**Kick-off: uncrewed bathymetric survey boat**

Our customers are small hydrographic survey teams. They map lakes, gravel pits and slow rivers whose margins are shallow and full of weed, where a crewed launch can't go. They need a small uncrewed boat that carries a depth sounder and a satellite receiver along planned lines. We expect to build 60 a year.

**Use**
- Survey at 1 to 1.5 m/s, turn on the spot, and run three hours on a charge. Soundings must hold at that speed.
- Draw no more than 100 mm loaded, and keep going through floating weed.
- The electrical system is rated 14.8 V and 500 W, to suit the teams' chargers. Batteries are changed on the bank without tools.
- If the hull floods, the boat must still float with its payload.
- One press on the boat stops the drive. Bystanders must see when it can start.

**Size and handling**
- At most 1,200 mm long and 750 mm wide over everything, for an estate car.
- At most 20 kg without payload. One grip may have to take the whole loaded boat.
- People will lift the stern by whatever they can grasp: allow 150 N.
- Allow a sideways knock of 100 N on the receiver and 200 N on the transducer.
- Rain, spray and full sun, with parts heating by 40 K.

**What it must carry**
- The teams' receiver: about 1 kg, on a 5/8-11 UNC survey thread, vertically above the transducer so that position and depth need no horizontal correction.
- A 200 kHz transducer, 56 mm across and 28 mm high, with an M16 stem.
- Spare instruments up to 4 kg, on top, on four M5 screws in a 100 mm square.

**Making it**

We are a small plastics and metal workshop. We have no laminating room, and 60 boats a year won't justify injection moulds.

# The design

**Weed, shallow water and a face that must stay wet**

Two demands pull against each other. The boat may draw only 100 mm, yet the transducer must stay under water at 1.5 m/s, when the bow waves leave a trough behind them. I estimate 15 kg with light buoyancy foam, but plan for 17 kg with dense foam, or 21 kg with payload.

A single hull is simplest. With 0.33 m² of waterline on a 1 m length it is 330 mm wide. Its metacentre is then about 0.17 m above the keel, below a loaded centre of mass near 0.22 m, so it rolls over. Widened to the brief's limits, 1,200 × 750 mm, it stands up but floats only 17 kg ÷ 0.9 m² = 19 mm deep. The transducer would hang below the bottom and meet the ground first.

Two floats with centres 372 mm apart solve both problems. The same 0.33 m² gives 0.33 × 0.186² ÷ 0.021 = 0.54 m of metacentric radius. The transducer hangs in the tunnel with its face 2 mm above the keels, over 60 mm under still water. A raked fairing sheds weed from its stem.

**Propellers out of the water**

Submerged thrusters give more thrust per watt, but within 100 mm of draft they would sit in the weed. A single air propeller with a rudder can't turn the boat on the spot, because the rudder only works while the propeller also drives the boat ahead. I use two reversible 12-inch air propellers, 350 mm apart, and steer by unequal thrust. One side ahead gives 15 N × 0.175 m = 2.6 N m; reversing the other adds to that. The discs span 654 mm, leave 46 mm between their tips and clear the deck by about 17 mm.

At full throttle on a charged pack I estimate 7,300 rpm, 14.4 A and 15 N a side. The motor constant is 0.0184 N m/A, so the propeller takes 0.265 N m. The motor gives 0.27 N m for minutes and 0.22 N m continuously, so the autopilot holds 12 A on long runs. There is no gearbox. Either of the two 685 ball bearings carries the 15 N of thrust easily, with a static rating of over 200 N.

**Holding the motors up**

Posts and crossbar are 18 × 1.5 mm aluminium tube, with a section modulus of 296 mm³. Thrust acts 177 mm above the post's socket: 15 × 177 ÷ 296 = 9 MPa. Lifting by the middle of the crossbar gives 150 × 350 ÷ 4 ÷ 296 = 44 MPa, well within the yield of 6063-T6, about 170 MPa. The screws that hold each motor mount also run into holes in the tubes and lock the frame together. The elbows are sintered nylon, since each joins two tubes, two bosses and a cable entry.

**Shells without laminating**

Printing a metre of hull means many glued seams under water. Vacuum forming needs one tool a shell, which 60 boats a year can bear. Hull, deck and lid are therefore ASA. Forming asks for draft, 3° on the sides of hull and deck, and for generous radii. It also thins the sheet: the hull starts at 4.5 mm and averages 2.5 mm, thickest at the keels.

The deck's skirt overlaps the hull by 22 mm, and a polyurethane bead fills the uneven gap. Laser-cut ABS bulkheads carry the deck. An aluminium chassis on the tunnel's roof, 135 mm above the keels, holds the equipment clear of bilge water.

**One lid for hatch, receiver and payload**

The receiver must stand above the transducer, just where the hatch is wanted. A pole on the deck would split the hatch, so the pole stands on the lid. An aluminium plate, a plywood core and an aluminium skin form a stiff box under the formed shell. Four steel bushes in it take the payload.

A 100 N knock at the receiver's top puts 100 × 311 ÷ 770 = 40 MPa into the foot of the 25 × 2 mm pole. At the cable's hole it is 100 × 171 ÷ 770 = 22 MPa, or about 90 MPa at the edge with a notch factor of 4. Two locators with 1 mm of play return the lid to its place, one way round only. Two captive knobs squeeze an 8 mm sponge gasket to 5.5 mm against a folded frame.

In the sun, ASA outgrows aluminium by 72 × 10⁻⁶ × 40 × 279 = 0.8 mm between the pole and the far end of the plate. An elastic bead 2 mm thick takes that up at 40% shear; such sealants stretch by over 200%.

**Grips and the transducer's stem**

The folding handles sit 561 mm from the bow, at the estimated centre of mass. Each has two milled lugs backed by a plate under the deck, designed for 100 N a lug.

The stem is turned acetal, 26 mm thick. A 200 N knock at the transducer's lower edge acts about 116 mm below its root: 23,200 ÷ 1,680 = 14 MPa, where acetal yields at about 60 MPa. A plate above the chassis spreads the load.

**Power, stop and leads**

Two 14.8 V, 16 Ah packs hold 474 Wh. Each feeds its own side, so they are never paralleled. At 500 W, on charged packs, each carries about 15 A, through a 20 A fuse, a 30 A relay and a 60 A plug. Motors, 40 A controllers, sounder, autopilot, radios and switches are bought.

The stop button drops a self-holding relay, and releasing it restarts nothing. While the boat is armed, one red lamp flashes towards the propellers and a second one ahead, where the deckhouse hides the first.

Each motor's lead runs unbroken through elbow, post and conduit to its controller. A service loop lets its plug come out of the hatch. The receiver's lead runs inside the pole to a plug in the hatch frame, and a shorter lanyard takes the lid's weight first.

**Building and servicing**

Drains, chassis and stem go into the open hull, then the bulkheads with their foam and posts. The deck comes down over the posts and is bonded. Frame, motors and leads follow. The electronics on the chassis go in through the 438 × 170 mm hatch, and come out the same way.

**Check against the brief**

- Length and width: met without the cages, about 1,000 × 654 mm of the 1,200 × 750 mm allowed.
- Mass: about 17 kg before wiring and cages, using dense foam; lighter foam would bring it near 15 kg. That leaves 3 kg for wiring and cages, so the 20 kg limit isn't shown until their mass is worked out and the boat weighed.
- Draft: to be tested. I estimate 70 mm light, and 4 kg ÷ 0.33 m² adds 12 mm. Wiring and cages, at most 3 kg within the mass limit, add up to 9 mm more.
- Weed: to be tested. Nothing turns under water.
- Speed and soundings: to be tested. The transducer has little reserve near 1.5 m/s; if its face runs dry, stem and fairing must reach deeper, within the 100 mm of draft. The sounder reads only from 0.4 m below the face, so the teams must be asked what least depth they need.
- Turning on the spot: to be tested.
- Three hours: to be tested. It allows an average of 158 W; I expect about 100 W.
- 14.8 V, 500 W: met at 14.8 V, where two drives at 11.5 A and about 15 W of electronics make 355 W. On freshly charged packs, full throttle comes to about 500 W with no margin, so that is to be tested, and the autopilot must cap the current if it goes over.
- Battery change without tools: met, with knobs, straps and plugs.
- Flooding: to be tested. Everything under the deck displaces about 24 litres against 21 kg before wiring and cages. With payload, the flooded boat stays upright only to about 15° of heel, and to less with cages high on the stern. At the 20 kg limit it would weigh 24 kg loaded and have no reserve, so the floats need more foam amidships, and both sums must be redone once the cages' mass is known.
- Stop: met, though the button is on the starboard side only.
- Warning: met, with two lamps. The aft one can be seen from astern, from both sides and from above, but the deckhouse hides it from ahead. The one on the front wall covers that side: its tip is 262 mm above the keels, and the deck's crest, the highest thing before it, is at 220 mm.
- One grip: missed by the sum, and still to be tested. With wiring and cages the boat may reach its 20 kg limit, or 24 kg with payload. Each lug then sees 24 × 9.81 ÷ 2 = 118 N, above its design load of 100 N. No boat goes out until lugs, screws and the deck under them are designed for a snatched lift, at least 2 × 118 = 236 N a lug.
- Stern lift: tubes met at 44 of 170 MPa; the printed joints are to be tested.
- Knocks: to be tested. The pole's tube and the stem hold, at 90 of 170 MPa and 14 of 60 MPa; the lid, the tunnel's roof and the gasket's seal are still to be proved.
- Rain, spray and sun: to be tested. Ahead of the stem, the chassis moves 72 × 10⁻⁶ × 40 × 409 = 1.2 mm against the tunnel's roof; the model has no gap there for an elastic bond, so one must be added.
- Receiver above transducer: met by design, on one axis apart from the locators' play and the deck's fit on the hull. That holds for a level boat: each degree of trim or heel shifts the receiver's foot by 517 × tan 1° = 9 mm, so both must be measured afloat.
- Payload: the 4 kg mounting and its M5 pattern are provided; the loaded lid is to be tested.

Three weak spots remain, and all stay open. The propellers have no guards, so people rely on lamps and stop. Before release, each needs a cage that keeps fingers out, stays within the 750 mm width and bears the 150 N stern lift; what it costs in thrust and mass has to be worked out. The transducer sits so low that a stone can reach its fairing, so the boat must be set down on level ground until fairing, transducer and roof are proved under the loaded boat's 24 × 9.81 = 235 N, or skids are added. Formed walls may thin to about 1.3 mm locally, so first shells must be measured, and formed from thicker sheet if they are too weak there. The model doesn't yet have the propeller cages, the added foam, the gap under the chassis or the stronger lugs, screws and deck under them.

design.py (build123d, millimetres) builds the pieces and their assembly, and ends with product, the parts list, where each made piece names the folder of its shop programs. Its other words: bodies: what moves as one, the first standing still; joins: how the copies of a body hold; joints: a tree, each at 0 in the pose drawn; after: joints that move first; holds_by: the pair that keeps a setting, or hand, or load; cables: drawn only; order: each copy with the way it comes from, and how far; show: about six seconds of the product at work; comes_out: pulls right out; carries: the load of its use; yearly: how many are made in a year; spec: the ratings, loads, sizes and flows of such a product; drives: what moves each axis; tools: tool points with their payload. Part 1 of 4:

FILE: design.py
"""Uncrewed survey catamaran, driven and steered by two air propellers. x runs aft from the bows, y to starboard, z up from the keels."""
import functools
import math

from build123d import *


# ---------------------------------------------------------------- deck
LENGTH, HALF_BEAM, FLOAT_Y, TUNNEL_Y = 1000, 289, 186, 80
BRIDGE_X = (110, 915)
BOW_X, FLANK_X, FLANK_Y, FLANK_R, BOW_R, STERN_R = -10, 165, 287, 250, 12, 55  # the plan, at the height of the skirt's edge at the bows
BRIDGE_NOTCH_Y, BRIDGE_R = 113, 11
DECK_Z, CREASE_Z, SHOULDER_Y = 214, 160, 195
KNEE_R, CREASE_R = 50, 7
SHEER, SHEER_R = ((-50, 204), (90, 220), (1050, 213)), 400  # x and z of the deck's top: it crests behind the bows and falls aft
SIDE_RIM, BOW_RIM = (283, 99), (FLOAT_Y, 149)  # y and z between which the skirt's edge sweeps up
RIM_KNEE_R, RIM_HEEL_R = 60, 12
DECK_WALL = 2.6
DECK_DRAFT = 3
HOUSE_Z, LEDGE_Z = 212, 279
HOUSE_FOOT, HOUSE_TOP = (222, 831, 153), (293, 801, 116)  # fore x, aft x, half width
HOUSE_R, HOUSE_FOOT_R, EDGE_R = 35, 10, 6
COAMING_FOOT, COAMING_TOP, COAMING_R = (310, 788, 105), (315, 784, 101), 29
HATCH, HATCH_R = (330, 768, 85), 15

# ---------------------------------------------------------------- hull
HULL_WALL = 2.5
LAP, HULL_DRAFT, GLUE_LINE = 22, 3, 0.1
BEAD_H, BEAD_BITE = 16, 0.1  # the seam's adhesive is about 2 thick at the hull's edge, and takes up the scatter of both shells
HULL_TOP = BOW_RIM[1] + LAP
FLOAT_HALF, FLOAT_X = 100.5, (0, 165.5, 994.5)  # at the hull's top: stem, end of the bow flank, transom
KEEL_HALF, KEEL_R, DEADRISE, BILGE_R, STEM_RAKE = 30, 5, 30, 50, 70  # below the water
WATERLINES = (0, 6, 12, 18, 25, 33, 43, 55, 68, 82, 96, 110, 124, 138, 152, 166, 181, 195)
ROOF_Z, ROOF_X, ROOF_R = 135, (115.5, 190, 909.5), 15  # tunnel roof: front wall, end of its ramp, aft wall
BULKHEAD_X, FORE_BULKHEAD_T, BULKHEAD_T, LIMBER_R = (288, 894), 3, 6, 8
GLUE_GAP, LAND_W, LAND_AT, LAND_Z = 1.5, 14, 20, 90  # round the bulkheads
WINDOW_HALF, WINDOW_Z, WINDOW_R = 65, (45, 160, 112), 25  # in the bulkheads: sill, head forward, head aft
WEB_Z, WEB_SCREWS, WEB_WINDOWS = 141, ((-35, 157), (35, 157)), (((95, 176), (80, 34)), ((0, 182), (80, 24)), ((233, 142), (64, 32)))  # the aft bulkhead's web over the tunnel
BOW_FOAM, SIDE_FOAM, QUARTER_FOAM, STERN_FOAM = (95, 42, 205), (80, 45, 205), (95, 45, 205), (62, 45, 128)  # length, lower z, upper z
FOAM_HALF, FOAM_FOOT, FOAM_EAVE_Z, FOAM_STEP_Y = 82, 56, 165, 14
CLIP_BASE, LEAD_CLIP, LOOM_CLIP = (16, 16, 1.5), (5, 5), (9, 7)  # bore and height of its centre
DRAIN_Z, DRAIN_HOLE = 18, 16.5  # at the keel's heel, as low as its seal allows
DRAIN_FLANGE, DRAIN_BARREL, DRAIN_BLOCK, DRAIN_SCREWS = (48, 26, 3), (16, 13), (48, 24, 12), ((0, -17), (0, 17))

# ---------------------------------------------------------------- lid and pole
LID_Z, LID_TOP_Z, LID_WALL, LID_EDGE_R = 282, 295, 3.2, 6
LID_FOOT, LID_TOP = (296, 798, 115), (309, 793, 108)
GASKET_T, GASKET_W, GASKET_SQUEEZE = 8, 10, 2.5  # soft closed-cell EPDM sponge, ASTM D1056 2A1
LID_PLATE, LID_CORE = (333, 765, 83), (371, 723, 77)  # fore x, aft x, half width
LID_PLATE_T, SKIN_T, LID_CORE_T, LID_CORE_R, LID_FRAME_W, POLE_PAD_L = 2, 1.5, 12, 10, 14, 64
BOND_T, BOND_W, BUSH_PAD_D, FOOT_PAD_D = 2, 18, 32, 52  # elastic bond line between ASA and aluminium: 40 K of sun shears it by 40% at most
LID_UNDER = LID_TOP_Z - LID_WALL
LID_PLATE_TOP = LID_UNDER - BOND_T
LID_PLATE_Z = LID_PLATE_TOP - LID_PLATE_T
LID_SKIN_Z = LID_PLATE_Z - LID_CORE_T - SKIN_T
COAMING_Z = LID_UNDER - GASKET_T + GASKET_SQUEEZE
KNOBS = ((355, -76), (739, 76))
KNOB_D, KNOB_H, KNOB_STUD, KNOB_THREAD, KNOB_WAIST, KNOB_TURNS = 25, 14, 30, 8, 4.5, 9
KNOB_WASHER, KNOB_WASHER_T = (6, 14, 2), 1.6  # free, and as squeezed
LOCATORS = ((355, 74), (752, -74))  # not opposite each other, so that the lid goes on one way round only
LOCATOR_SHOULDER_D, LOCATOR_GUIDE, LOCATOR_NOSE, LOCATOR_HOLE = 16, (10, 5), (3, 13), 11  # diameter and length
HATCH_FRAME, HATCH_FRAME_T, HATCH_FRAME_H = (320, 778, 95), 2.5, 30  # to where the flanges' bends begin
HATCH_WINDOW, GUSSET, GUSSET_R = (332, 766, 83), (367, 727, 63), 5
LINK_DROP, LINK_THREAD, LANYARD_Y = 18, (12, 12), -30  # the receiver's socket and the lanyard's hole in the frame's aft flange
HATCH_NUT_D, HATCH_NUT_FLANGE, HATCH_NUT_BORE, HATCH_NUT_MOUTH = 14, (18, 13), (7, 13), 10
PAYLOAD_X, PAYLOAD_PITCH, BUSH_NECK_D, BUSH_D = 500, 100, 9, 12  # four M5 threads flush in the lid
BUSH_L = LID_TOP_Z - LID_SKIN_Z - SKIN_T
POLE_X, POLE_D, POLE_WALL, POLE_L = 612, 25, 2, 190
FOOT_D, FOOT_T, COLLAR_D, FOOT_H, HEAD_H = 42, 7, 30, 22, 12
SPIGOT_D, SPIGOT_L, FOOT_BORE, FOOT_PCD = 20.7, 25, 10, 22
FOOT_BOSS_D, FOOT_BOSS_L, FOOT_BED = 32, LID_WALL + BOND_T, 1.5  # the boss stands on the lid's plate; the flange lies on sealant
STUD_D, STUD_PITCH, STUD_L, STUD_RELIEF = 15.875, 25.4 / 11, 16, (12.6, 4)  # 5/8-11 UNC survey thread
POLE_PORT_Z, POLE_PORT_D = 140, 9
RECEIVER_Z = LID_TOP_Z + FOOT_H + POLE_L + HEAD_H
RECEIVER_FOOT, RECEIVER_TOP, RECEIVER_H, BUMPER_H, RADOME_H = 108, 128, 70, 7, 32
RECEIVER_SEAMS = (((-70, 61), (-20, 61), (17, 25)), ((-36, 49), (-22, 49), (10, 11)))  # x and z
BASE_SEAM_Z, SEAM_W = 6, 2
WHIP_AT, DATA_SOCKET_AT, SOCKET_STUB = (-18, -34), (16, 34), 6
TNC_D, TNC_PITCH = 11.1, 25.4 / 28  # 7/16-28 UNEF
WHIP_D, WHIP_PATH = 4.5, ((0, 0, -18), (-2, -6, -76), (-8, -32, -151), (-16, -83, -224), (-19, -112, -274))

# ---------------------------------------------------------------- stern frame and drives
FRAME_X, POST_Y, AXIS_Z = 925, 175, 388
TUBE_D, TUBE_WALL, TUBE_SETBACK, TUBE_SEAT_D = 18, 1.5, 14, 18.3
ELBOW_D, ELBOW_L, ELBOW_BORE, ELBOW_PORT = 24.5, 52, 14, (10, 14)  # port: diameter, distance of its face
EAR_AT, EAR_R, BOSS_D, BOSS_L, MOTOR_DROP = 28, 7, 12, 20, 5
MOUNT_R, MOUNT_T, MOUNT_BORE, MOUNT_ROOT_R = 19, 6, 12, 4.5
POST_FOOT_Z, SOCKET_Z, SOCKET_D, SOCKET_FLANGE, POST_HOLE_D = 166, (134, 206), 28, (10, 46), 23
CONDUIT_D, CONDUIT_BORE, CONDUIT_SEAT, CONDUIT_RUN = 13, 10, 6, (20, 35, 70, 95)  # straight, radius and angle of the bend, straight
GROMMET_HEAD_D, LEAD_ANGLE = 16, 20  # the lead leaves the motor's base outboard of its top
PORT_WALL, PORT_RELIEF_D, PORT_SQUEEZE = 2, 13, 0.5  # what the lead's grommet grips, the room for its barb, and its squeeze a side
SOCKET_SCREWS, POST_LOCK_Z = ((-16, 196), (16, 196)), 178
MOTOR_X, MOTOR_Z = FRAME_X + BOSS_L + MOUNT_T, AXIS_Z - MOTOR_DROP
MOTOR_D, MOTOR_L, MOTOR_BASE_T, MOTOR_HOLES = 35, 36, 6, ((-9.5, 0), (9.5, 0), (0, -12.5), (0, 12.5))
SHAFT_D, BEARING_D, BEARING_W, BEARING_Z = 5, 11, 5, (0, 24)  # 685 bearings
BEARING_INNER_D, BEARING_PRESS, CLIP_GROOVE = 6.9, 0.015, (4, 0.75)
CORE_D, CORE_Z, TEETH, MAGNETS, AIR_GAP, BEARING_TUBE_D = 28, (11, 25), 12, 14, 0.3, 14
HUB_D, HUB_T, HUB_SCREW_AT, HUB_PILOT, HUB_CAP_T = 19, 7, 6, 4, 2
PROP_PITCH = 114  # 12 x 4.5 inch
BLADE = ((8.2, 8, 5), (20, 14, 4), (36, 21, 3.4), (56, 25, 2.8), (80, 24, 2.3), (104, 20, 1.8), (128, 15, 1.4), (144, 10, 1.1), (152, 5, 0.8))  # radius, chord, thickness
PROP_ANGLES = (22, -4)  # port, starboard

# ---------------------------------------------------------------- folding handles
HANDLE_X, HANDLE_Y = 561, 227
BAIL_D, BAIL_HALF, BAIL_REACH, GRIP_W, LEG_SIZE, EYE_SIZE, PIVOT_H = 23, 81, 43, 31, (19, 18), (23, 21), 11.6
LUG_SIZE, LUG_R, LUG_AT, LUG_SCREW_AT, LUG_CLEAR_R = (16, 26, 22), 10, 62.5, 8, 18.5
PIN_D, PIN_L, PIN_THREAD, PIN_HEAD = 8, 16, (6, 11), (13, 5.5)  # ISO 7379 shoulder screw
PIN_PLAY, END_PLAY = 0.4, 0.6
BACKING_SIZE, BACKING_SLOT, PLATE_T = (160, 36), (84, 16), 3

# ---------------------------------------------------------------- equipment, all of it
FLOOR_Z = ROOF_Z + HULL_WALL
CHASSIS_X, CHASSIS_HALF, CHASSIS_T = (203, BULKHEAD_X[1]), 65, 1.5  # from the hem's centre; the floor's half width
CHASSIS_SIDE, CHASSIS_END_H, HEM_R, HEM_L = (352, 772, 20), 28, 1.6, 9  # side flanges: fore x, aft x, height
CHASSIS_WINDOWS, WING_SIZE, WING_SLOT_Y = ((220, 328, 52), (412, 503, 52), (660, 694, 36), (778, 880, 50)), (28, 200), 90
CHASSIS_TOP = FLOOR_Z + CHASSIS_T
DUCT_Z = CHASSIS_TOP + CONDUIT_D / 2
PACK_X, PACK_Y, PACK_SIZE, PACK_PLAY = 457.5, 34, (195, 50, 76), 1
STOP_SIZE, STOP_HORN_L, STOP_LEAD_IN, STOP_FOOT, STOP_STUD_AT = (8, 24), 12, 3, (42, 4), (21, 35)  # bar: thickness, height; foot: length, thickness
STRAP_AT, STRAP_W, STRAP_T, STRAP_SLOT = 55, 20, 1.2, (24, 3, 11)  # slot: length, width, height of its middle
ESC_X, ESC_Y, ESC_SIZE, ESC_SCREW_AT, ESC_FLANGE_T = 738, 32, (62, 36, 18), 24, 2
PHASE_PLUG, PHASE_NOSE, PHASE_Z = (23.7, 7.9, 16.6), 8, 7  # three Powerpole 15-45 housings side by side
LOOP_CLIP, LOOP_CLIP_Y, LOOP_R = (6, 5.5), 48, 18  # the motor leads' service loops
SHELF_X, SHELF_HALF, SHELF_T, SHELF_SLIDE = (204, 349), 61, 3, 10
SHELF_STUDS = [(342, y) for y in (-45, 45)]
COMPASS_X, COMPASS_SIZE = 234, (38, 12)
PILOT_X, PILOT_SIZE, DAMPER_T = 302, (85, 44, 14), 4
PILOT_PORTS = {"compass": (-34, 0), "control": (-22, -12), "radio": (-22, 12), "port drive": (14, -12), "starboard drive": (14, 12), "power": (34, -12), "data": (34, 12)}
RADIO_AT, RADIO_SIZE = (284, 46), (53, 26, 11)
CONTROL_RX_AT, CONTROL_RX_SIZE = (284, -46), (46, 26, 13)
DIPOLE_Y, DIPOLE_SIZE = -46, (60, 12, 2)
SOUNDER_X, SOUNDER_SIZE, SOUNDER_SCREW_AT, SOUNDER_FLANGE_T = 677, (40, 84, 22), 48, 3
BOARD_X, BOARD_SIZE, BOARD_T, BOARD_R = 632, (140, 124), 1.6, 4
BOARD_HOLES = [(x, y) for x in (-63, 0, 63) for y in (-55, 55)]
COVER_HOLES = [*BOARD_HOLES[:4], (BOARD_HOLES[-1][0], 0)]  # no spacer stands near a pack's plug
PILLAR_H, SPACER_H, SPACER_AF, SPACER_THREAD = 55, 30, 7, (8, 12)  # lengths of the male and the female thread
COVER_SIZE, COVER_T, COVER_NOTCH = (146, 140), 2, (17, 39)  # open corners round the power plugs: fore x, inner y
FUSE_AT, FUSE_PEG_D = (57, 27), 2.4
POWER_SOCKETS, POWER_SOCKET_Y = {"pack": 53, "drive": 24}, 52  # x on the board, one of each a side
XT60_SIZE, XT60_PITCH, XT60_NOSE, XT60_PIN_D, XT60_HOLE_D = (8.2, 15.6, 15.6), 7.2, 7.6, 3.5, 4.5
SHEATH_L, SHEATH_RIM = 6, (0.6, 1.5)  # the XT60H's grip
SIGNAL_SOCKETS = {"power": (-42, -55, 10), "sounder": (-20, -55, 4), "stop": (12, -55, 3), "data": (-48, 55, 5), "receiver": (-30, 55, 4), "main": (-14, 55, 2), "lamp": (12, 55, 4)}  # x, y, ways
XH_SIZE, XH_PITCH, XH_WALL, XH_FLOOR, XH_MATED_H = (4.9, 5.75, 7), 2.5, 0.8, 2, 9.8  # length of a single way, width, height
STEM_Z, STEM_D, STEM_FLANGE, STEM_SPIGOT, STEM_PCD, STEM_BORE = 31, 26, (60, 17), (22, 8), 38, 10.5
STEM_THREAD_L, GLAND_THREAD_L, STEM_ROOT_R, STEM_PLATE = 37, 11, 5, (80, 96)
FAIRING_Z, FAIRING_WALL, FAIRING_PLAY, FAIRING_DRAIN = 3, 1.6, 0.6, (42, 6)  # drain holes: distance from the axis, diameter
FAIRING_SOLE, FAIRING_FLARE = 4, (4, 14)  # flare to the land that is bonded to the roof: width, height
FAIRING_NOSE, FAIRING_TAIL, FAIRING_SHOULDER, FAIRING_R = (-70, -155), 80, 16, (5, 40)  # nose at the sole and at the roof; radii of the ends and the shoulders
O_RING, O_RING_STEP = (50, 2), 1.5  # bore and cord, squeezed by a quarter
TRANSDUCER_SIZE, TRANSDUCER_STUD = (56, 28), (16, 34)
SWITCH_Z, STOP_X, ARM_X, MAIN_X, STOP_D, MAIN_D, PANEL_PLAY = 247, 610, 555, 505, 22, 16, 0.3
VENT_X, VENT_THREAD, VENT_CAP = 690, (12, 10), (16, 8)
STOP_DEPTH, MAIN_DEPTH, TERMINAL_L = 30, 26, 7
LAMP_Y, LAMP_DEPTH, LAMP_D, LAMP_H = (60, 86), 18, 18, 20  # y of the front and the aft lamp
SEAL_T, SEAL_GAP = 1, 0.8  # flat seals, free and squeezed
UNIT_PORT_AT, PORT_H, LEAD_D = 16, 4, 5.5
AERIAL_X, AERIAL_SIZE, AERIAL_BASE_D, AERIAL_SEAL_D, AERIAL_STUD = 880, (16, 230, 5), 26, 20, (12, 12)
LOOM_CLIP_X, LOOM_Z, LID_CLIP_X = (372, 542, 660), FLOOR_Z + 11.5, 530

# ---------------------------------------------------------------- holes: ISO 273 clearance, and seats of inserts
M3_CLEAR, M4_CLEAR, M6_CLEAR = 3.4, 4.5, 6.6
INSERT_D, INSERT_L, WASHER_T = 5, 8, 0.8  # the slim series of heat-set inserts, for a hole of d + 1
M4_BLIND, M5_BLIND = (11, 13.5), (10, 12.5)  # depths of thread and drill
LEAD_IN, PRESS, LOCK_HOLE, BOARD_HOLE_D, GLAND_D = 0.8, 0.04, 5, 4.3, 12

ON_BASE = (Align.CENTER, Align.CENTER, Align.MIN)
HANGING = (Align.CENTER, Align.CENTER, Align.MAX)
FLIP, ON_SEAL = Rot(180, 0, 0), Pos(0, 0, SEAL_GAP)
SIDES = (-1, 1)  # port, starboard
SHOULDER_ANGLE = math.degrees(math.atan2(DECK_Z - CREASE_Z, HALF_BEAM - SHOULDER_Y))
SHEER_ANGLE = math.degrees(math.atan2(SHEER[1][1] - SHEER[2][1], SHEER[2][0] - SHEER[1][0]))
WALL_ANGLE = math.degrees(math.atan2(LEDGE_Z - HOUSE_Z, HOUSE_FOOT[2] - HOUSE_TOP[2]))


def tan(degrees):
    return math.tan(math.radians(degrees))


def cos(degrees):
    return math.cos(math.radians(degrees))


def sin(degrees):
    return math.sin(math.radians(degrees))


def outline(corners, z=0):
    """A flat face through counter-clockwise corners (x, y, radius)."""
    arcs, edges = [], []
    for k, (x, y, r) in enumerate(corners):
        here = Vector(x, y, z)
        back, on = ((Vector(*corners[j % len(corners)][:2], z) - here).normalized() for j in (k - 1, k + 1))
        half = back.get_angle(on) / 2
        arcs.append((here + back * (r / tan(half)), here + (back + on).normalized() * (r / sin(half) - r), here + on * (r / tan(half))))
    for k, arc in enumerate(arcs):
        if corners[k][2]:
            edges.append(Edge.make_three_point_arc(*arc))
        edges.append(Edge.make_line(arc[2], arcs[(k + 1) % len(arcs)][0]))
    return Face(Wire(edges))


def oblong(fore, aft, half, r, z=0):
    return outline([(fore, -half, r), (aft, -half, r), (aft, half, r), (fore, half, r)], z)


def frustum(foot, top, z0, z1, r):
    """A four-sided house with sloping walls and rounded corners."""
    low, high = ([(a, -y, z), (b, -y, z), (b, y, z), (a, y, z)] for (a, b, y), z in ((foot, z0), (top, z1)))
    walls = [[low[k - 1], low[k], high[k], high[k - 1]] for k in range(4)]
    house = Solid(Shell([Face(Wire.make_polygon(corners)) for corners in (low, high, *walls)]))
    return house.fillet(r, [e for e in house.edges() if e.bounding_box().size.Z > 1])


def turned(profile):
    """The section of a solid of revolution through (radius, z) points that start and end off the axis."""
    return Plane.XZ * Face(Wire.make_polygon([(0, profile[0][1]), *profile, (0, profile[-1][1])]))


def tapped(d, core, thread_l, drill_l):
    """A blind tapped hole down from z = 0, with the point of a 118 degree drill."""
    section = [(0, 0), (d / 2, 0), (d / 2, -thread_l), (core / 2, -thread_l), (core / 2, -drill_l), (0, -drill_l - core / 2 / tan(59))]
    return Solid.revolve(Plane.XZ * Face(Wire.make_polygon(section)), 360, Axis.Z)


def flange(t, height, length):
    """A sheet's edge along y at x = 0, bent up at an inside radius of one thickness."""
    section = outline([(-t, 0, 0), (2 * t, 0, 2 * t), (2 * t, height, 0), (t, height, 0), (t, t, t), (-t, t, 0)])
    return Solid.extrude(Plane.XZ.offset(-length / 2) * section, (0, -length, 0))


def on_circle(pcd):
    return [(pcd / 2 * cos(a), pcd / 2 * sin(a)) for a in (45, 135, 225, 315)]


def shoulder_z(y):
    return DECK_Z - (y - SHOULDER_Y) * tan(SHOULDER_ANGLE)


def deck_seat(x, y=0):
    """On the deck's top aft of its crest, z out of it."""
    return Location((x, y, SHEER[1][1] - (x - SHEER[1][0]) * tan(SHEER_ANGLE)), (0, SHEER_ANGLE, 0))


def handle_seat(side):
    """On the shoulder: x along the boat, -y down the slope, z out of the deck."""
    return Location((HANDLE_X, side * HANDLE_Y, shoulder_z(HANDLE_Y)), (0, 0, 90 + 90 * side)) * Rot(SHOULDER_ANGLE, 0, 0)


def wall_seat(x):
    """On the deckhouse's starboard wall, z out of it."""
    return Location((x, HOUSE_FOOT[2] - (SWITCH_Z - HOUSE_Z) / tan(WALL_ANGLE), SWITCH_Z), (-WALL_ANGLE, 0, 0))


def lamp_seat(end=1):
    """On the deckhouse's aft wall (end 1) or its front wall (end -1), z out of it."""
    foot, top, y = (size[end > 0] for size in (HOUSE_FOOT, HOUSE_TOP, LAMP_Y))
    rake = math.degrees(math.atan2(LEDGE_Z - HOUSE_Z, end * (foot - top)))
    return Location((foot - end * (SWITCH_Z - HOUSE_Z) / tan(rake), y, SWITCH_Z), (0, end * rake, 0)) * Rot(0, 0, 90)


def dipole_seat():
    """Inside the deckhouse's front wall, z into the boat."""
    rake = math.degrees(math.atan2(LEDGE_Z - HOUSE_Z, HOUSE_TOP[0] - HOUSE_FOOT[0]))
    return Location(((HOUSE_FOOT[0] + HOUSE_TOP[0]) / 2, DIPOLE_Y, (HOUSE_Z + LEDGE_Z) / 2), (0, 180 - rake, 0)) * Pos(0, 0, DECK_WALL)


def drain_seat(side):
    """On a transom, z out of it."""
    return Location((FLOAT_X[2] - (HULL_TOP - DRAIN_Z) * tan(HULL_DRAFT), side * FLOAT_Y, DRAIN_Z), (0, 90 + HULL_DRAFT, 0))


LUG_SCREWS = [(a * LUG_AT, b * LUG_SCREW_AT) for a in SIDES for b in SIDES]
DRAIN_SCREW_SEATS = [drain_seat(s) * Pos(*at) for s in SIDES for at in DRAIN_SCREWS]


# ================================================================ shells
def deck_plan(z, inset=0):
    """The drafted skirt's outline at height z."""
    half = [(BRIDGE_X[0], BRIDGE_NOTCH_Y, BRIDGE_R), (BOW_X, FLOAT_Y, BOW_R), (FLANK_X, FLANK_Y, FLANK_R),
            (LENGTH, FLANK_Y, STERN_R), (LENGTH, TUNNEL_Y, STERN_R), (BRIDGE_X[1], TUNNEL_Y, BRIDGE_R)]
    plan = outline([(x, -y, r) for x, y, r in half] + half[::-1], z)
    return Face(plan.outer_wire().offset_2d((BOW_RIM[1] - z) * tan(DECK_DRAFT) - inset))


def rim_section(lift, far):
    """Across the boat: all between the skirt's edge, raised by lift, and the level far."""
    half = [(BOW_RIM[0], BOW_RIM[1] + lift, RIM_KNEE_R), (SIDE_RIM[0], SIDE_RIM[1] + lift, RIM_HEEL_R), (HALF_BEAM + 20, SIDE_RIM[1] + lift, 0), (HALF_BEAM + 20, far, 0)]
    return Plane.YZ.offset(-50) * outline(half + [(-y, z, r) for y, z, r in half[::-1]])


def deck_camber():
    """All that lies under the deck's top and its two shoulders."""
    wide, (fore, crest, aft) = HALF_BEAM + 10, SHEER
    with BuildPart() as camber:
        extrude(Plane.XZ * outline([(fore[0], 0, 0), (aft[0], 0, 0), (*aft, 0), (*crest, SHEER_R), (*fore, 0)]), wide, both=True)
        extrude(Plane.YZ.offset(fore[0] - 10) * outline([(-wide, 0, 0), (wide, 0, 0), (wide, shoulder_z(wide), 0), (0, shoulder_z(0), 0), (-wide, shoulder_z(wide), 0)]),
                LENGTH + 200, dir=(1, 0, 0), mode=Mode.INTERSECT)
        fillet([e for e in camber.edges() if e.bounding_box().size.X > 1 and e.center().Z > fore[1]], KNEE_R)
    return camber.part


@functools.cache
def deck_body(rim_z=SIDE_RIM[1]):
    """The deck's outside, as a solid that reaches down to rim_z."""
    camber = deck_camber()
    house = frustum(HOUSE_FOOT, HOUSE_TOP, HOUSE_Z, LEDGE_Z, HOUSE_R)
    coaming = frustum(COAMING_FOOT, COAMING_TOP, LEDGE_Z, COAMING_Z, COAMING_R)
    with BuildPart() as deck:
        extrude(deck_plan(rim_z), LEDGE_Z - rim_z, taper=DECK_DRAFT)
        add(camber, mode=Mode.INTERSECT)
        top = [e for f in deck.faces() if f.normal_at().Z > 0.5 for e in f.edges()]
        fillet([e for e in top if sum(map(e.is_same, top)) == 1], CREASE_R)
        add(house)
        fillet(next(f for f in deck.faces() if f.inner_wires()).inner_wires()[0].edges(), HOUSE_FOOT_R)
        fillet(deck.edges().group_by(Axis.Z)[-1], EDGE_R)
        add(coaming)
        fillet(deck.faces().filter_by(Plane.XY).filter_by_position(Axis.Z, LEDGE_Z - 1, LEDGE_Z + 1)[0].inner_wires()[0].edges(), EDGE_R)
        fillet(deck.edges().group_by(Axis.Z)[-1], EDGE_R)
    return deck.part


def deck_holes():
    """Place and diameter of each drilled hole."""
    return [*((handle_seat(s) * Pos(x, y), M4_CLEAR) for s in SIDES for x, y in LUG_SCREWS),
            *((Pos(FRAME_X, s * POST_Y, DECK_Z), POST_HOLE_D) for s in SIDES),
            (wall_seat(STOP_X), STOP_D + PANEL_PLAY), *((wall_seat(x), MAIN_D + PANEL_PLAY) for x in (ARM_X, MAIN_X)), (wall_seat(VENT_X), VENT_THREAD[0] + PANEL_PLAY),
            *((lamp_seat(e), MAIN_D + PANEL_PLAY) for e in SIDES), (deck_seat(AERIAL_X), AERIAL_STUD[0] + PANEL_PLAY)]


def make_deck():
    body, holes = deck_body(), deck_holes()
    with BuildPart() as deck:
        add(body)
        offset(amount=-DECK_WALL, openings=deck.faces().sort_by(Axis.Z)[0])
        extrude(rim_section(0, 0), LENGTH + 100, dir=(1, 0, 0), mode=Mode.SUBTRACT)
        extrude(oblong(*HATCH, HATCH_R, COAMING_Z), DECK_WALL + 2, both=True, mode=Mode.SUBTRACT)
        for place, d in holes:
            with Locations(place):
                Cylinder(d / 2, 4 * DECK_WALL, mode=Mode.SUBTRACT)
    return deck.part


def bilge(inset=0):
    """Half width and height of the corner in which a float's bottom meets its side, inset from the outside."""
    side = FLOAT_HALF - HULL_TOP * tan(HULL_DRAFT) - inset / cos(HULL_DRAFT)
    bottom = KEEL_HALF - inset / sin(DEADRISE)
    z = (side - bottom) / (1 / tan(DEADRISE) - tan(HULL_DRAFT))
    return side + z * tan(HULL_DRAFT), z


def half_width(z):
    """A float's half width amidships: a vee bottom, a round bilge and a drafted side."""
    y, corner_z = bilge()
    reach = BILGE_R * tan((90 - DEADRISE - HULL_DRAFT) / 2)
    if z <= corner_z - reach * sin(DEADRISE):
        return KEEL_HALF + z / tan(DEADRISE)
    if z >= corner_z + reach * cos(HULL_DRAFT):
        return y + (z - corner_z) * tan(HULL_DRAFT)
    centre_y = y + reach * sin(HULL_DRAFT) - BILGE_R * cos(HULL_DRAFT)
    centre_z = corner_z + reach * cos(HULL_DRAFT) + BILGE_R * sin(HULL_DRAFT)
    return centre_y + math.sqrt(BILGE_R ** 2 - (z - centre_z) ** 2)


def waterline(z):
    """A float's outside at height z: stem x, flank's end x, transom x, half width, stem radius."""
    lean, depth = (HULL_TOP - z) * tan(HULL_DRAFT), max(0, 1 - z / HULL_TOP)
    tuck = FLOAT_HALF - lean - half_width(z)
    return (FLOAT_X[0] + 2 * lean + STEM_RAKE * depth ** 1.8 + 0.9 * tuck, FLOAT_X[1] + lean + tuck, FLOAT_X[2] - lean, half_width(z), 8.5 + 10 * depth ** 2)


def float_section(z, wall):
    """A float's outline at height z, one wall's thickness inside its skin."""
    def inward(place, across=1):
        return max(place(*waterline(max(z - wall * sin(a), 0))) + wall * cos(a) / across for a in range(0, 90, 2))

    stem, flank, _, outer_half, _ = waterline(z)
    across = outer_half / math.hypot(outer_half, flank - stem)
    half = -inward(lambda s, f, t, h, r: -h)
    transom = -inward(lambda s, f, t, h, r: -t)
    nose = inward(lambda s, f, t, h, r: s + r * (math.hypot(h, f - s) / h - 1))
    stem = inward(lambda s, f, t, h, r: s, across)
    flank = inward(lambda s, f, t, h, r: s + (f - s) * half / h, across)
    stem_r = max((nose - stem) / (math.hypot(half, flank - stem) / half - 1), 3)
    flank_r, stern_r = FLANK_R * (outer_half / FLOAT_HALF) ** 1.5 - wall, half - outer_half / 2
    return outline([(stem, FLOAT_Y, stem_r), (flank, FLOAT_Y - half, flank_r), (transom, FLOAT_Y - half, stern_r), (transom, FLOAT_Y + half, stern_r), (flank, FLOAT_Y + half, flank_r)], z)


@functools.cache
def hull_body(wall=0):
    """Both floats and the bridge as a solid that reaches above the hull's top; with a wall, the room inside."""
    top, roof = WATERLINES[-2] + wall, ROOF_Z + wall
    lean = (top - HULL_TOP) * tan(HULL_DRAFT)
    fore, aft = ROOF_X[0] + wall - lean, ROOF_X[2] - wall + lean
    ramp_z = roof + 11
    bridge = outline([(fore, top, 0), (fore + (top - ramp_z) * tan(HULL_DRAFT), ramp_z, 15 - wall), (ROOF_X[1], roof, 100 - wall), (aft - (top - roof) * tan(HULL_DRAFT), roof, 12 - wall), (aft, top, 0)])
    with BuildPart() as hull:
        loft([float_section(z + wall, wall) for z in WATERLINES])
        fillet(hull.faces().sort_by(Axis.Z)[0].edges(), KEEL_R - wall)
        mirror(about=Plane.XZ)
        extrude(Plane.XZ * bridge, FLOAT_Y, both=True)
        underside = [f for f in hull.faces() if abs(f.center().Y) < 1 and f.center().Z < top - 1]
        fillet([e for f in underside for e in f.edges() if abs(e.center().Y) > TUNNEL_Y / 2 and e.center().Z < top - 0.1], ROOF_R + wall)
        split(bisect_by=Plane.XY.offset(top), keep=Keep.BOTTOM)
    return hull.part


def roof_holes():
    """Place and diameter of each hole for the transducer's stem."""
    return [(Pos(POLE_X, 0, ROOF_Z), STEM_SPIGOT[0] + 0.5), *((Pos(POLE_X + x, y, ROOF_Z), M4_CLEAR) for x, y in on_circle(STEM_PCD))]


def transom_holes():
    return [*((drain_seat(s), DRAIN_HOLE) for s in SIDES), *((at, M4_CLEAR) for at in DRAIN_SCREW_SEATS)]


def make_hull():
    outside, room, holes = hull_body(), hull_body(HULL_WALL), roof_holes() + transom_holes()
    with BuildPart() as hull:
        add(outside)
        add(room, mode=Mode.SUBTRACT)
        extrude(rim_section(LAP, DECK_Z), LENGTH + 100, dir=(1, 0, 0), mode=Mode.SUBTRACT)
        for place, d in holes:
            with Locations(place):
                Cylinder(d / 2, 4 * HULL_WALL, mode=Mode.SUBTRACT)
    return hull.part


def make_seam_bead():
    """The adhesive between the hull's rim and the deck's skirt, as it cures"""
    outside, inside = hull_body(BEAD_BITE), deck_plan(SIDE_RIM[1], DECK_WALL - BEAD_BITE)
    with BuildPart() as bead:
        extrude(inside, HULL_TOP - SIDE_RIM[1], dir=(0, 0, 1), taper=DECK_DRAFT)
        extrude(rim_section(LAP - BEAD_H, 0), LENGTH + 100, dir=(1, 0, 0), mode=Mode.SUBTRACT)
        extrude(rim_section(LAP - 1, DECK_Z), LENGTH + 100, dir=(1, 0, 0), mode=Mode.SUBTRACT)
        add(outside, mode=Mode.SUBTRACT)
    return bead.part


def make_post_bead():
    """The same adhesive fills the wide hole round a post, from its socket up to the deck's top"""
    top = deck_seat(FRAME_X).position.Z - SOCKET_Z[1]
    with BuildPart() as bead:
        Cylinder(SOCKET_D / 2, top - DECK_WALL, align=ON_BASE)
        Cylinder(POST_HOLE_D / 2, top, align=ON_BASE)
        Hole(TUBE_D / 2)
    return bead.part


def lid_body(below=0):
    """The lid's outside, as a solid that runs on below its edge."""
    foot = [a + (a - b) * below / (LID_TOP_Z - LID_Z) for a, b in zip(LID_FOOT, LID_TOP)]
    house = frustum(foot, LID_TOP, LID_Z - below, LID_TOP_Z, HOUSE_R)
    with BuildPart() as lid:
        add(house)
        fillet(lid.edges().group_by(Axis.Z)[-1], LID_EDGE_R)
    return lid.part


def pole_holes(bore):
    """Place and diameter of the cable's hole and the four screw holes under the pole's foot."""
    return [((POLE_X, 0), bore), *(((POLE_X + x, y), M4_CLEAR) for x, y in on_circle(FOOT_PCD))]


BUSHES = [(PAYLOAD_X + a * PAYLOAD_PITCH / 2, b * PAYLOAD_PITCH / 2) for a in SIDES for b in SIDES]


def lid_holes():
    """The shell keeps a bond line's width from the pole's foot and the bushes, so that it can grow in the sun."""
    return [*((at, M6_CLEAR) for at in KNOBS), ((POLE_X, 0), FOOT_BOSS_D + 2 * BOND_T), *((at, BUSH_NECK_D + 2 * BOND_T) for at in BUSHES)]


def make_lid():
    body = lid_body()
    with BuildPart() as lid:
        add(body)
        offset(amount=-LID_WALL, openings=lid.faces().sort_by(Axis.Z)[0])
        for at, d in lid_holes():
            with Locations((*at, LID_TOP_Z)):
                Hole(d / 2, 2 * LID_WALL)
    return lid.part


def make_lid_bead():
    """Elastic adhesive between the lid and its plate, round the plate's edge and across it at the pole. It rises in the lid's holes and seals the bushes and the pole's foot"""
    fore, aft, half = LID_PLATE
    with BuildPart() as bead:
        with BuildSketch():
            add(oblong(*LID_PLATE, LID_CORE_R))
            add(oblong(fore + BOND_W, aft - BOND_W, half - BOND_W, LID_CORE_R), mode=Mode.SUBTRACT)
            with Locations(*BUSHES):
                Circle(BUSH_PAD_D / 2)
            with Locations((POLE_X, 0)):
                Circle(FOOT_PAD_D / 2)
                Rectangle(BOND_W / 2, 2 * half)
        extrude(amount=BOND_T)
        with Locations(*BUSHES):
            Cylinder(BUSH_NECK_D / 2 + BOND_T, FOOT_BOSS_L, align=ON_BASE)
            Hole(BUSH_NECK_D / 2)
        with Locations((POLE_X, 0, FOOT_BOSS_L)):
            Cylinder(FOOT_BOSS_D / 2 + BOND_T, LID_WALL, align=HANGING)
            Cylinder(FOOT_D / 2, FOOT_BED, align=ON_BASE)
            Hole(FOOT_BOSS_D / 2)
        with Locations(*KNOBS):
            Hole(M6_CLEAR / 2)
    return bead.part


# ================================================================ inside the hull
def bulkhead_outline(x, gap):
    """Across the starboard float, a gap clear of hull and deck; x is the boat's y, y its z."""
    inset = HULL_WALL + gap
    keel, (side, side_z) = KEEL_HALF - inset * tan(DEADRISE / 2), bilge(inset)
    deck_z = deck_seat(x + BULKHEAD_T).position.Z
    top, knee_y = deck_z - DECK_WALL - gap, SHOULDER_Y - (deck_z - DECK_Z) / tan(SHOULDER_ANGLE) - (DECK_WALL + gap) * tan(SHOULDER_ANGLE / 2)
    eave_y = FLOAT_Y + side + (SIDE_RIM[1] + LAP - side_z) * tan(HULL_DRAFT)
    return outline([(FLOAT_Y - keel, inset, 0), (FLOAT_Y + keel, inset, 0), (FLOAT_Y + side, side_z, BILGE_R - inset), (eave_y, SIDE_RIM[1] + LAP, 0),
                    (eave_y, top - (eave_y - knee_y) * tan(SHOULDER_ANGLE), CREASE_R), (knee_y, top, KNEE_R - DECK_WALL),
                    (FLOAT_Y - side - (top - side_z) * tan(HULL_DRAFT), top, CREASE_R), (FLOAT_Y - side, side_z, BILGE_R - inset)])


def bulkhead_sketch(x, window_head):
    """Six lands seat it on the hull's tooled inside and carry the deck; between them runs a gap for the adhesive."""
    with BuildSketch() as plan:
        with Locations(*((FLOAT_Y + s * LAND_AT, 0) for s in SIDES)):
            Rectangle(LAND_W, 3 * DECK_Z)
        with Locations((FLOAT_Y, LAND_Z)):
            Rectangle(3 * FLOAT_HALF, LAND_W)
        add(bulkhead_outline(x, GLUE_LINE), mode=Mode.INTERSECT)
        add(bulkhead_outline(x, GLUE_GAP))
        with Locations((FLOAT_Y, HULL_WALL)):
            Circle(LIMBER_R, mode=Mode.SUBTRACT)
        with Locations((FLOAT_Y, (WINDOW_Z[0] + window_head) / 2)):
            RectangleRounded(2 * WINDOW_HALF, window_head - WINDOW_Z[0], WINDOW_R, mode=Mode.SUBTRACT)
    return plan.sketch


def make_fore_bulkhead():
    """Its inner edge drops into a slot in the chassis' wing."""
    plan = bulkhead_sketch(BULKHEAD_X[0], WINDOW_Z[1])
    with BuildPart() as bulkhead:
        extrude(plan, FORE_BULKHEAD_T / 2, both=True)
    return bulkhead.part


def make_aft_bulkhead():
    """One piece across both floats: it spaces the posts, and is screwed to the end of the chassis."""
    half, top = bulkhead_sketch(BULKHEAD_X[1], WINDOW_Z[2]), bulkhead_outline(BULKHEAD_X[1], GLUE_GAP).bounding_box().max.Y
    with BuildPart() as bulkhead:
        with BuildSketch():
            add(half)
            with Locations((0, WEB_Z)):
                Rectangle(FLOAT_Y - WINDOW_HALF, top - WEB_Z, align=(Align.MIN, Align.MIN))
            with Locations((POST_Y, POST_LOCK_Z), *((POST_Y + y, z) for y, z in SOCKET_SCREWS)):
                Circle(M4_CLEAR / 2, mode=Mode.SUBTRACT)
            with Locations((POST_Y, DUCT_Z)):
                Circle(CONDUIT_D / 2 + 0.5, mode=Mode.SUBTRACT)
            for at, size in WEB_WINDOWS:
                with Locations(at):
                    SlotOverall(*size, mode=Mode.SUBTRACT)
            mirror(about=Plane.YZ)
            with Locations(*WEB_SCREWS):
                Circle(INSERT_D / 2, mode=Mode.SUBTRACT)
        extrude(amount=BULKHEAD_T / 2, both=True)
    return bulkhead.part


def drain_outline(size, bore, screw_d):
    """The oval that a drain's flange, seal and block share."""
    with BuildSketch() as oval:
        SlotOverall(*size[:2], rotation=90)
        Circle(bore / 2, mode=Mode.SUBTRACT)
        if screw_d:
            with Locations(*DRAIN_SCREWS):
                Circle(screw_d / 2, mode=Mode.SUBTRACT)
    return oval.sketch


def make_drain_block():
    """Bonded inside the transom. Its inserts sit in blind holes, so the drain is tightened or renewed from outside, and no screw opens the hull."""
    oval = drain_outline(DRAIN_BLOCK, DRAIN_HOLE, None)
    with BuildPart() as block:
        extrude(oval, -DRAIN_BLOCK[2])
        with Locations(*DRAIN_SCREWS):
            Hole(INSERT_D / 2, INSERT_L + 1)
    return block.part


def foam_block(length, low, high, step_z=None):
    """Across the starboard float, x outboard. The blocks, 17 litres in all, stand at the boat's four corners and reach up to the deck, so that it floats upright when flooded, with its payload."""
    knee = low + (FOAM_HALF - FOAM_FOOT) * tan(DEADRISE + 15)
    ridge = FOAM_HALF - (high - FOAM_EAVE_Z) / tan(SHOULDER_ANGLE)
    if high < FOAM_EAVE_Z:
        top = [(FOAM_HALF, high, 15), (-FOAM_HALF, high, 15)]
    elif step_z:
        top = [(FOAM_HALF, FOAM_EAVE_Z, 15), (FOAM_STEP_Y, high - (FOAM_STEP_Y - ridge) * tan(SHOULDER_ANGLE), 5), (FOAM_STEP_Y, step_z, 11), (-FOAM_HALF, step_z, 5)]
    else:
        top = [(FOAM_HALF, FOAM_EAVE_Z, 15), (ridge, high, 50), (-FOAM_HALF, high, 5)]
    with BuildPart() as block:
        extrude(outline([(-FOAM_HALF, knee, 30), (-FOAM_FOOT, low, 20), (FOAM_FOOT, low, 20), (FOAM_HALF, knee, 30), *top]), length / 2, both=True)
    return block.part


def make_bow_foam():
    return foam_block(*BOW_FOAM)


def make_side_foam():
    return foam_block(*SIDE_FOAM)


def make_quarter_foam():
    """Its step carries the motor lead's conduit and clears the socket's screws."""
    return foam_block(*QUARTER_FOAM, step_z=CHASSIS_TOP)


def make_stern_foam():
    return foam_block(*STERN_FOAM)


BOARD_STUDS = [(BOARD_X + x, y) for x, y in BOARD_HOLES]
STOP_STUDS = [(PACK_X + e * (PACK_SIZE[0] / 2 + PACK_PLAY - at), 0) for e in SIDES for at in STOP_STUD_AT]
ESC_STUDS = [(ESC_X, a * ESC_Y + b * ESC_SCREW_AT) for a in SIDES for b in SIDES]
SOUNDER_STUDS = [(SOUNDER_X, s * SOUNDER_SCREW_AT) for s in SIDES]
M4_STUDS, M3_STUDS = BOARD_STUDS + STOP_STUDS + SHELF_STUDS, ESC_STUDS + SOUNDER_STUDS
STRAP_X = [PACK_X + e * STRAP_AT for e in SIDES]


def chassis_floor():
    """Between the bends, with its wings, its windows and the holes for the transducer's stem."""
    fore, aft, holes = CHASSIS_X[0], CHASSIS_X[1] - 2 * CHASSIS_T, [(tuple(at.position)[:2], d) for at, d in roof_holes()]
    with BuildSketch() as floor:
        add(oblong(fore, aft, CHASSIS_HALF, 0))
        with Locations((BULKHEAD_X[0] + FORE_BULKHEAD_T / 2, 0)):
            RectangleRounded(*WING_SIZE, 4)
            with PolarLocations(WING_SLOT_Y, 2, 90):
                Rectangle(WING_SIZE[0], FORE_BULKHEAD_T + 0.3, align=(Align.MIN, Align.CENTER), mode=Mode.SUBTRACT)
        for window in CHASSIS_WINDOWS:
            add(oblong(*window, 10), mode=Mode.SUBTRACT)
        for at, d in holes:
            with Locations(at):
                Circle(d / 2, mode=Mode.SUBTRACT)
    return floor.sketch


def make_chassis():
    """Carries all equipment on the tunnel's roof, clear of the bilge, on flush studs that are reached through the hatch, and spreads the controllers' heat.
    The transducer's stem locates it, and it locates the bulkheads."""
    floor, (fore, aft, height) = chassis_floor(), CHASSIS_SIDE
    with BuildPart() as chassis:
        extrude(floor, CHASSIS_T)
        with Locations(*(Location(((fore + aft) / 2, s * CHASSIS_HALF, 0), (0, 0, 90 * s)) for s in SIDES)):
            add(flange(CHASSIS_T, height, aft - fore))
        with Locations((CHASSIS_X[1] - 2 * CHASSIS_T, 0)):
            add(flange(CHASSIS_T, CHASSIS_END_H, 2 * CHASSIS_HALF))
        with BuildSketch(Plane.XZ), Locations((CHASSIS_X[0] + HEM_L, CHASSIS_T + HEM_R)):
            SlotCenterToCenter(2 * HEM_L, 2 * (HEM_R + CHASSIS_T))
            SlotCenterToCenter(2 * HEM_L, 2 * HEM_R, mode=Mode.SUBTRACT)
            Rectangle(2 * HEM_L, 2 * HEM_L, align=(Align.MIN, Align.CENTER), mode=Mode.SUBTRACT)
        extrude(amount=CHASSIS_HALF, both=True)
        with BuildSketch(Plane.XZ), Locations(*((x, STRAP_SLOT[2]) for x in STRAP_X)):
            SlotOverall(*STRAP_SLOT[:2])
        extrude(amount=2 * CHASSIS_HALF, both=True, mode=Mode.SUBTRACT)
        with Locations(*(Location((CHASSIS_X[1], y, z - FLOOR_Z), (0, 90, 0)) for y, z in WEB_SCREWS)):
            Hole(M4_CLEAR / 2, 2 * CHASSIS_T)
        for d, places in ((4, M4_STUDS), (3, M3_STUDS)):
            with Locations(*places):
                Hole(d / 2)
    return chassis.part

def make_pack_stop():
    """Two pockets with sloping mouths take the ends of the packs, which lie towards +x."""
    (thick, height), pocket, between = STOP_SIZE, PACK_SIZE[1] + 2 * PACK_PLAY, 2 * (PACK_Y - PACK_PLAY) - PACK_SIZE[1]
    with BuildPart() as stop:
        extrude(oblong(-thick, STOP_HORN_L, CHASSIS_HALF, 2), height)
        with Locations(*((0, s * PACK_Y) for s in SIDES)):
            Box(2 * STOP_HORN_L, pocket, height, align=(Align.MIN, Align.CENTER, Align.MIN), mode=Mode.SUBTRACT)
        chamfer([e for e in stop.edges().group_by(Axis.Z)[-1] if -1 < e.center().X < STOP_HORN_L - 1 and abs(e.center().Y) < CHASSIS_HALF - 1], STOP_LEAD_IN)
        extrude(oblong(-thick, STOP_FOOT[0], between / 2, 2), STOP_FOOT[1])
        with Locations(*((x, 0) for x in STOP_STUD_AT)):
            Hole(M4_CLEAR / 2)
    return stop.part


def make_control_tray():
    """Drops over two studs and slides forward under the chassis' hem: out of the drip from the hatch, and away from the heavy leads."""
    with BuildPart() as tray:
        with BuildSketch():
            add(oblong(*SHELF_X, SHELF_HALF, 10))
            with Locations(*((x - SHELF_SLIDE / 2, y) for x, y in SHELF_STUDS)):
                SlotCenterToCenter(SHELF_SLIDE, M4_CLEAR, mode=Mode.SUBTRACT)
        extrude(amount=SHELF_T)
    return tray.part


def make_board_cover():
    """Sheds the drip from the open hatch. Its aft corners are left open, so that finger and thumb reach both broad faces of each pack's plug."""
    (notch_x, inner), end, half = COVER_NOTCH, COVER_SIZE[0] / 2, COVER_SIZE[1] / 2
    side = [(-end, half), (notch_x, half), (notch_x, inner), (end, inner)]
    with BuildPart() as cover:
        with BuildSketch():
            add(outline([*((x, -y, BOARD_R) for x, y in side), *((x, y, BOARD_R) for x, y in side[::-1])]))
            with Locations(*COVER_HOLES):
                Circle(M4_CLEAR / 2, mode=Mode.SUBTRACT)
        extrude(amount=COVER_T)
    return cover.part


def make_damping_pad():
    with BuildPart() as pad:
        with BuildSketch():
            RectangleRounded(PILOT_SIZE[0] - 5, PILOT_SIZE[1] - 4, 3)
        extrude(amount=DAMPER_T)
    return pad.part


def make_power_board():
    with BuildPart() as board:
        with BuildSketch():
            RectangleRounded(*BOARD_SIZE, BOARD_R)
            with Locations(*BOARD_HOLES, COVER_HOLES[-1]):
                Circle(BOARD_HOLE_D / 2, mode=Mode.SUBTRACT)
            with GridLocations(0, 2 * FUSE_AT[1], 1, 2), Locations((FUSE_AT[0], 0)):
                Circle(FUSE_PEG_D / 2, mode=Mode.SUBTRACT)
            with Locations(*((x, s * POWER_SOCKET_Y) for x in POWER_SOCKETS.values() for s in SIDES)), GridLocations(0, XT60_PITCH, 1, 2):
                Circle(XT60_HOLE_D / 2, mode=Mode.SUBTRACT)
        extrude(amount=BOARD_T)
    return board.part


STEM_H = ROOF_Z - STEM_Z


def make_transducer_stem():
    """Hangs the transducer just above the keels, below the trough that the bow waves make in the tunnel; M16 for the transducer, M12 x 1.5 for the gland.
    The flange bears on the roof inside the O-ring's step."""
    with BuildPart() as stem:
        Cylinder(STEM_D / 2, STEM_H, align=ON_BASE)
        with Locations((0, 0, STEM_H - O_RING_STEP)):
            Cylinder(STEM_FLANGE[0] / 2, STEM_FLANGE[1] - O_RING_STEP, align=HANGING)
            Cylinder(O_RING[0] / 2, O_RING_STEP, align=ON_BASE)
        with Locations((0, 0, STEM_H)):
            Cylinder(STEM_SPIGOT[0] / 2, STEM_SPIGOT[1], align=ON_BASE)
        fillet(stem.edges().filter_by_position(Axis.Z, STEM_H - STEM_FLANGE[1], STEM_H - STEM_FLANGE[1]).sort_by(SortBy.RADIUS)[0], STEM_ROOT_R)
        chamfer([*stem.edges().group_by(Axis.Z)[0], *stem.edges().group_by(Axis.Z)[-1]], LEAD_IN)
        Hole(STEM_BORE / 2)
        add(tapped(TRANSDUCER_STUD[0], 14, STEM_THREAD_L, STEM_THREAD_L + 6), rotation=(180, 0, 0), mode=Mode.SUBTRACT)
        with Locations((0, 0, STEM_H + STEM_SPIGOT[1])):
            Hole(GLAND_D / 2, GLAND_THREAD_L)
        with Locations(*((x, y, STEM_H) for x, y in on_circle(STEM_PCD))):
            add(tapped(4, 3.3, *M4_BLIND), mode=Mode.SUBTRACT)
    return stem.part


def make_stem_plate():
    """Spreads a knock on the transducer into the chassis."""
    with BuildPart() as plate:
        with BuildSketch():
            RectangleRounded(*STEM_PLATE, 20)
            Circle((STEM_SPIGOT[0] + 0.5) / 2, mode=Mode.SUBTRACT)
            with Locations(*on_circle(STEM_PCD)):
                Circle(M4_CLEAR / 2, mode=Mode.SUBTRACT)
        extrude(amount=PLATE_T)
    return plate.part


def fairing_section(z, wall):
    """The fairing's outline at height z, a wall's thickness inside its skin."""
    nose = FAIRING_NOSE[0] + (FAIRING_NOSE[1] - FAIRING_NOSE[0]) * (z - FAIRING_Z) / (ROOF_Z - FAIRING_Z)
    half, (end_r, shoulder_r) = STEM_FLANGE[0] / 2 + FAIRING_PLAY + FAIRING_WALL, FAIRING_R
    entry, run = (math.degrees(math.atan2(half, abs(x) - FAIRING_SHOULDER)) for x in (nose, FAIRING_TAIL))
    side = [(wall * tan(entry / 2) - FAIRING_SHOULDER, half - wall, shoulder_r - wall), (FAIRING_SHOULDER - wall * tan(run / 2), half - wall, shoulder_r - wall)]
    return outline([(nose + wall / sin(entry), 0, end_r - wall), *((x, -y, r) for x, y, r in side), (FAIRING_TAIL - wall / sin(run), 0, end_r - wall), *side[::-1]], z)


def make_fairing():
    """A raked, streamlined foot: weed slides off it, and no air is drawn down to the transducer. It is shut at the top and drains through its sole;
    the face stands proud of the sole, clear of the air inside. Two webs centre it on the stem's flange"""
    web_x, sole, top = STEM_FLANGE[0] / 2 + FAIRING_PLAY + FAIRING_WALL / 2, FAIRING_Z + FAIRING_SOLE, ROOF_Z - GLUE_LINE
    with BuildPart() as room:
        loft([fairing_section(z, FAIRING_WALL) for z in (sole, ROOF_Z + 1)], ruled=True)
        with Locations(*((e * web_x, 0) for e in SIDES)):
            Box(FAIRING_WALL, 2 * STEM_FLANGE[0], 2 * ROOF_Z, align=ON_BASE, mode=Mode.SUBTRACT)
    with BuildPart() as fairing:
        loft([fairing_section(FAIRING_Z, 0), fairing_section(top - FAIRING_FLARE[1], 0), fairing_section(top, -FAIRING_FLARE[0])], ruled=True)
        add(room.part, mode=Mode.SUBTRACT)
        with BuildSketch():
            Circle((STEM_FLANGE[0] + FAIRING_PLAY) / 2)
            with GridLocations(2 * FAIRING_DRAIN[0], 0, 2, 1):
                Circle(FAIRING_DRAIN[1] / 2)
        extrude(amount=sole + 1, mode=Mode.SUBTRACT)
    return fairing.part


# ================================================================ hatch, handles and pole
def hatch_ring(thickness):
    fore, aft, half = HATCH
    with BuildPart() as band:
        extrude(oblong(fore - GASKET_W, aft + GASKET_W, half + GASKET_W, HATCH_R + GASKET_W), thickness)
        extrude(oblong(*HATCH, HATCH_R), thickness, mode=Mode.SUBTRACT)
    return band.part


def make_hatch_gasket():
    return hatch_ring(GASKET_T)


def make_frame_bead():
    """Elastic adhesive between the hatch's rim and its frame. It lies right under the gasket, so the knobs' pull only presses on it"""
    return hatch_ring(BOND_T)


HATCH_FRAME_Z = COAMING_Z - DECK_WALL - BOND_T
LINK_SEAT = Location((HATCH_FRAME[1] + HATCH_FRAME_T, 0, HATCH_FRAME_Z - LINK_DROP), (0, -90, 0))  # on the aft flange, z into the hatch


def hatch_frame_top():
    """Between the bends; its four gussets carry the nuts and the holes for the lid's locators."""
    (fore, aft, half), (gusset_fore, gusset_aft, gusset_y) = HATCH_WINDOW, GUSSET
    side = [(fore, gusset_y), (gusset_fore, gusset_y), (gusset_fore, half), (gusset_aft, half), (gusset_aft, gusset_y), (aft, gusset_y)]
    with BuildSketch() as top:
        add(oblong(*HATCH_FRAME, HATCH_R))
        add(outline([*((x, -y, GUSSET_R) for x, y in side), *((x, y, GUSSET_R) for x, y in side[::-1])]), mode=Mode.SUBTRACT)
        with Locations(*LOCATORS):
            Circle(LOCATOR_HOLE / 2, mode=Mode.SUBTRACT)
    return top.sketch


def make_hatch_frame():
    """Bonded under the hatch's rim. Its deep flanges back the gasket all round and take the pull of the knobs"""
    top, (fore, aft, half) = hatch_frame_top(), HATCH_FRAME
    with BuildPart() as frame:
        extrude(top, -HATCH_FRAME_T)
        with Locations(*(Location(((fore + aft) / 2, s * half, 0), (0, 0, 90 * s)) * FLIP for s in SIDES)):
            add(flange(HATCH_FRAME_T, HATCH_FRAME_H, aft - fore - 2 * HATCH_R))
        with Locations(Location((fore, 0, 0), (0, 0, 180)) * FLIP, Pos(aft, 0) * FLIP):
            add(flange(HATCH_FRAME_T, HATCH_FRAME_H, 2 * (half - HATCH_R)))
        with Locations(*KNOBS):
            Hole(HATCH_NUT_D / 2)
        for y, d in ((0, LINK_THREAD[0] + PANEL_PLAY), (LANYARD_Y, M4_CLEAR)):
            with Locations(Location((aft + 2 * HATCH_FRAME_T, y, -LINK_DROP), (0, 90, 0))):
                Hole(d / 2, 2 * HATCH_FRAME_T)
    return frame.part


LID_STAND = LID_PLATE_Z - HATCH_FRAME_Z
HATCH_NUT_L = LID_STAND + HATCH_FRAME_T


def make_hatch_nut():
    """Knurled and pressed up through the frame, with epoxy on its collar. The lid's plate stops on its end, and its mouth leads the knob's stud down to the thread"""
    bore_d, bore_l = HATCH_NUT_BORE
    with BuildPart() as nut:
        Cylinder((HATCH_NUT_D + PRESS) / 2, HATCH_NUT_L, align=ON_BASE)
        Cylinder(HATCH_NUT_FLANGE[0] / 2, HATCH_NUT_FLANGE[1], align=HANGING)
        chamfer(nut.edges().group_by(Axis.Z)[-1], LEAD_IN / 2)
        with Locations((0, 0, HATCH_NUT_L)):
            Cone(0, HATCH_NUT_MOUTH / 2, HATCH_NUT_MOUTH / 2, align=HANGING, mode=Mode.SUBTRACT)
            Hole(bore_d / 2, bore_l)
        with Locations((0, 0, HATCH_NUT_L - bore_l)):
            Cone(0, bore_d / 2, bore_d / 2 / tan(59), align=HANGING, mode=Mode.SUBTRACT)
        Hole(3)
    return nut.part


def locator_profile():
    """Radius and height, from the tip up to the lid's plate."""
    (guide_d, guide_l), (tip_d, nose_l) = LOCATOR_GUIDE, LOCATOR_NOSE
    return [(tip_d / 2, -LID_STAND - guide_l - nose_l), (guide_d / 2, -LID_STAND - guide_l), (guide_d / 2, -LID_STAND), (LOCATOR_SHOULDER_D / 2, -LID_STAND), (LOCATOR_SHOULDER_D / 2, 0)]


def make_lid_locator():
    """Its cone finds the frame's hole before the lid's core enters the hatch; its shoulder is the lid's hard stop at a corner without a knob"""
    with BuildPart() as locator:
        revolve(turned(locator_profile()), Axis.Z)
        add(tapped(4, 3.3, *M4_BLIND), mode=Mode.SUBTRACT)
    return locator.part


def make_payload_bush():
    """A blind M5 thread, flush with the lid's top; its body is shut in and bonded between plate and skin"""
    neck_l = LID_TOP_Z - LID_PLATE_Z
    with BuildPart() as bush:
        revolve(turned([(BUSH_NECK_D / 2 - LEAD_IN / 2, 0), (BUSH_NECK_D / 2, -LEAD_IN / 2), (BUSH_NECK_D / 2, -neck_l), (BUSH_D / 2, -neck_l), (BUSH_D / 2, -BUSH_L)]), Axis.Z)
        add(tapped(5, 4.2, *M5_BLIND), mode=Mode.SUBTRACT)
    return bush.part
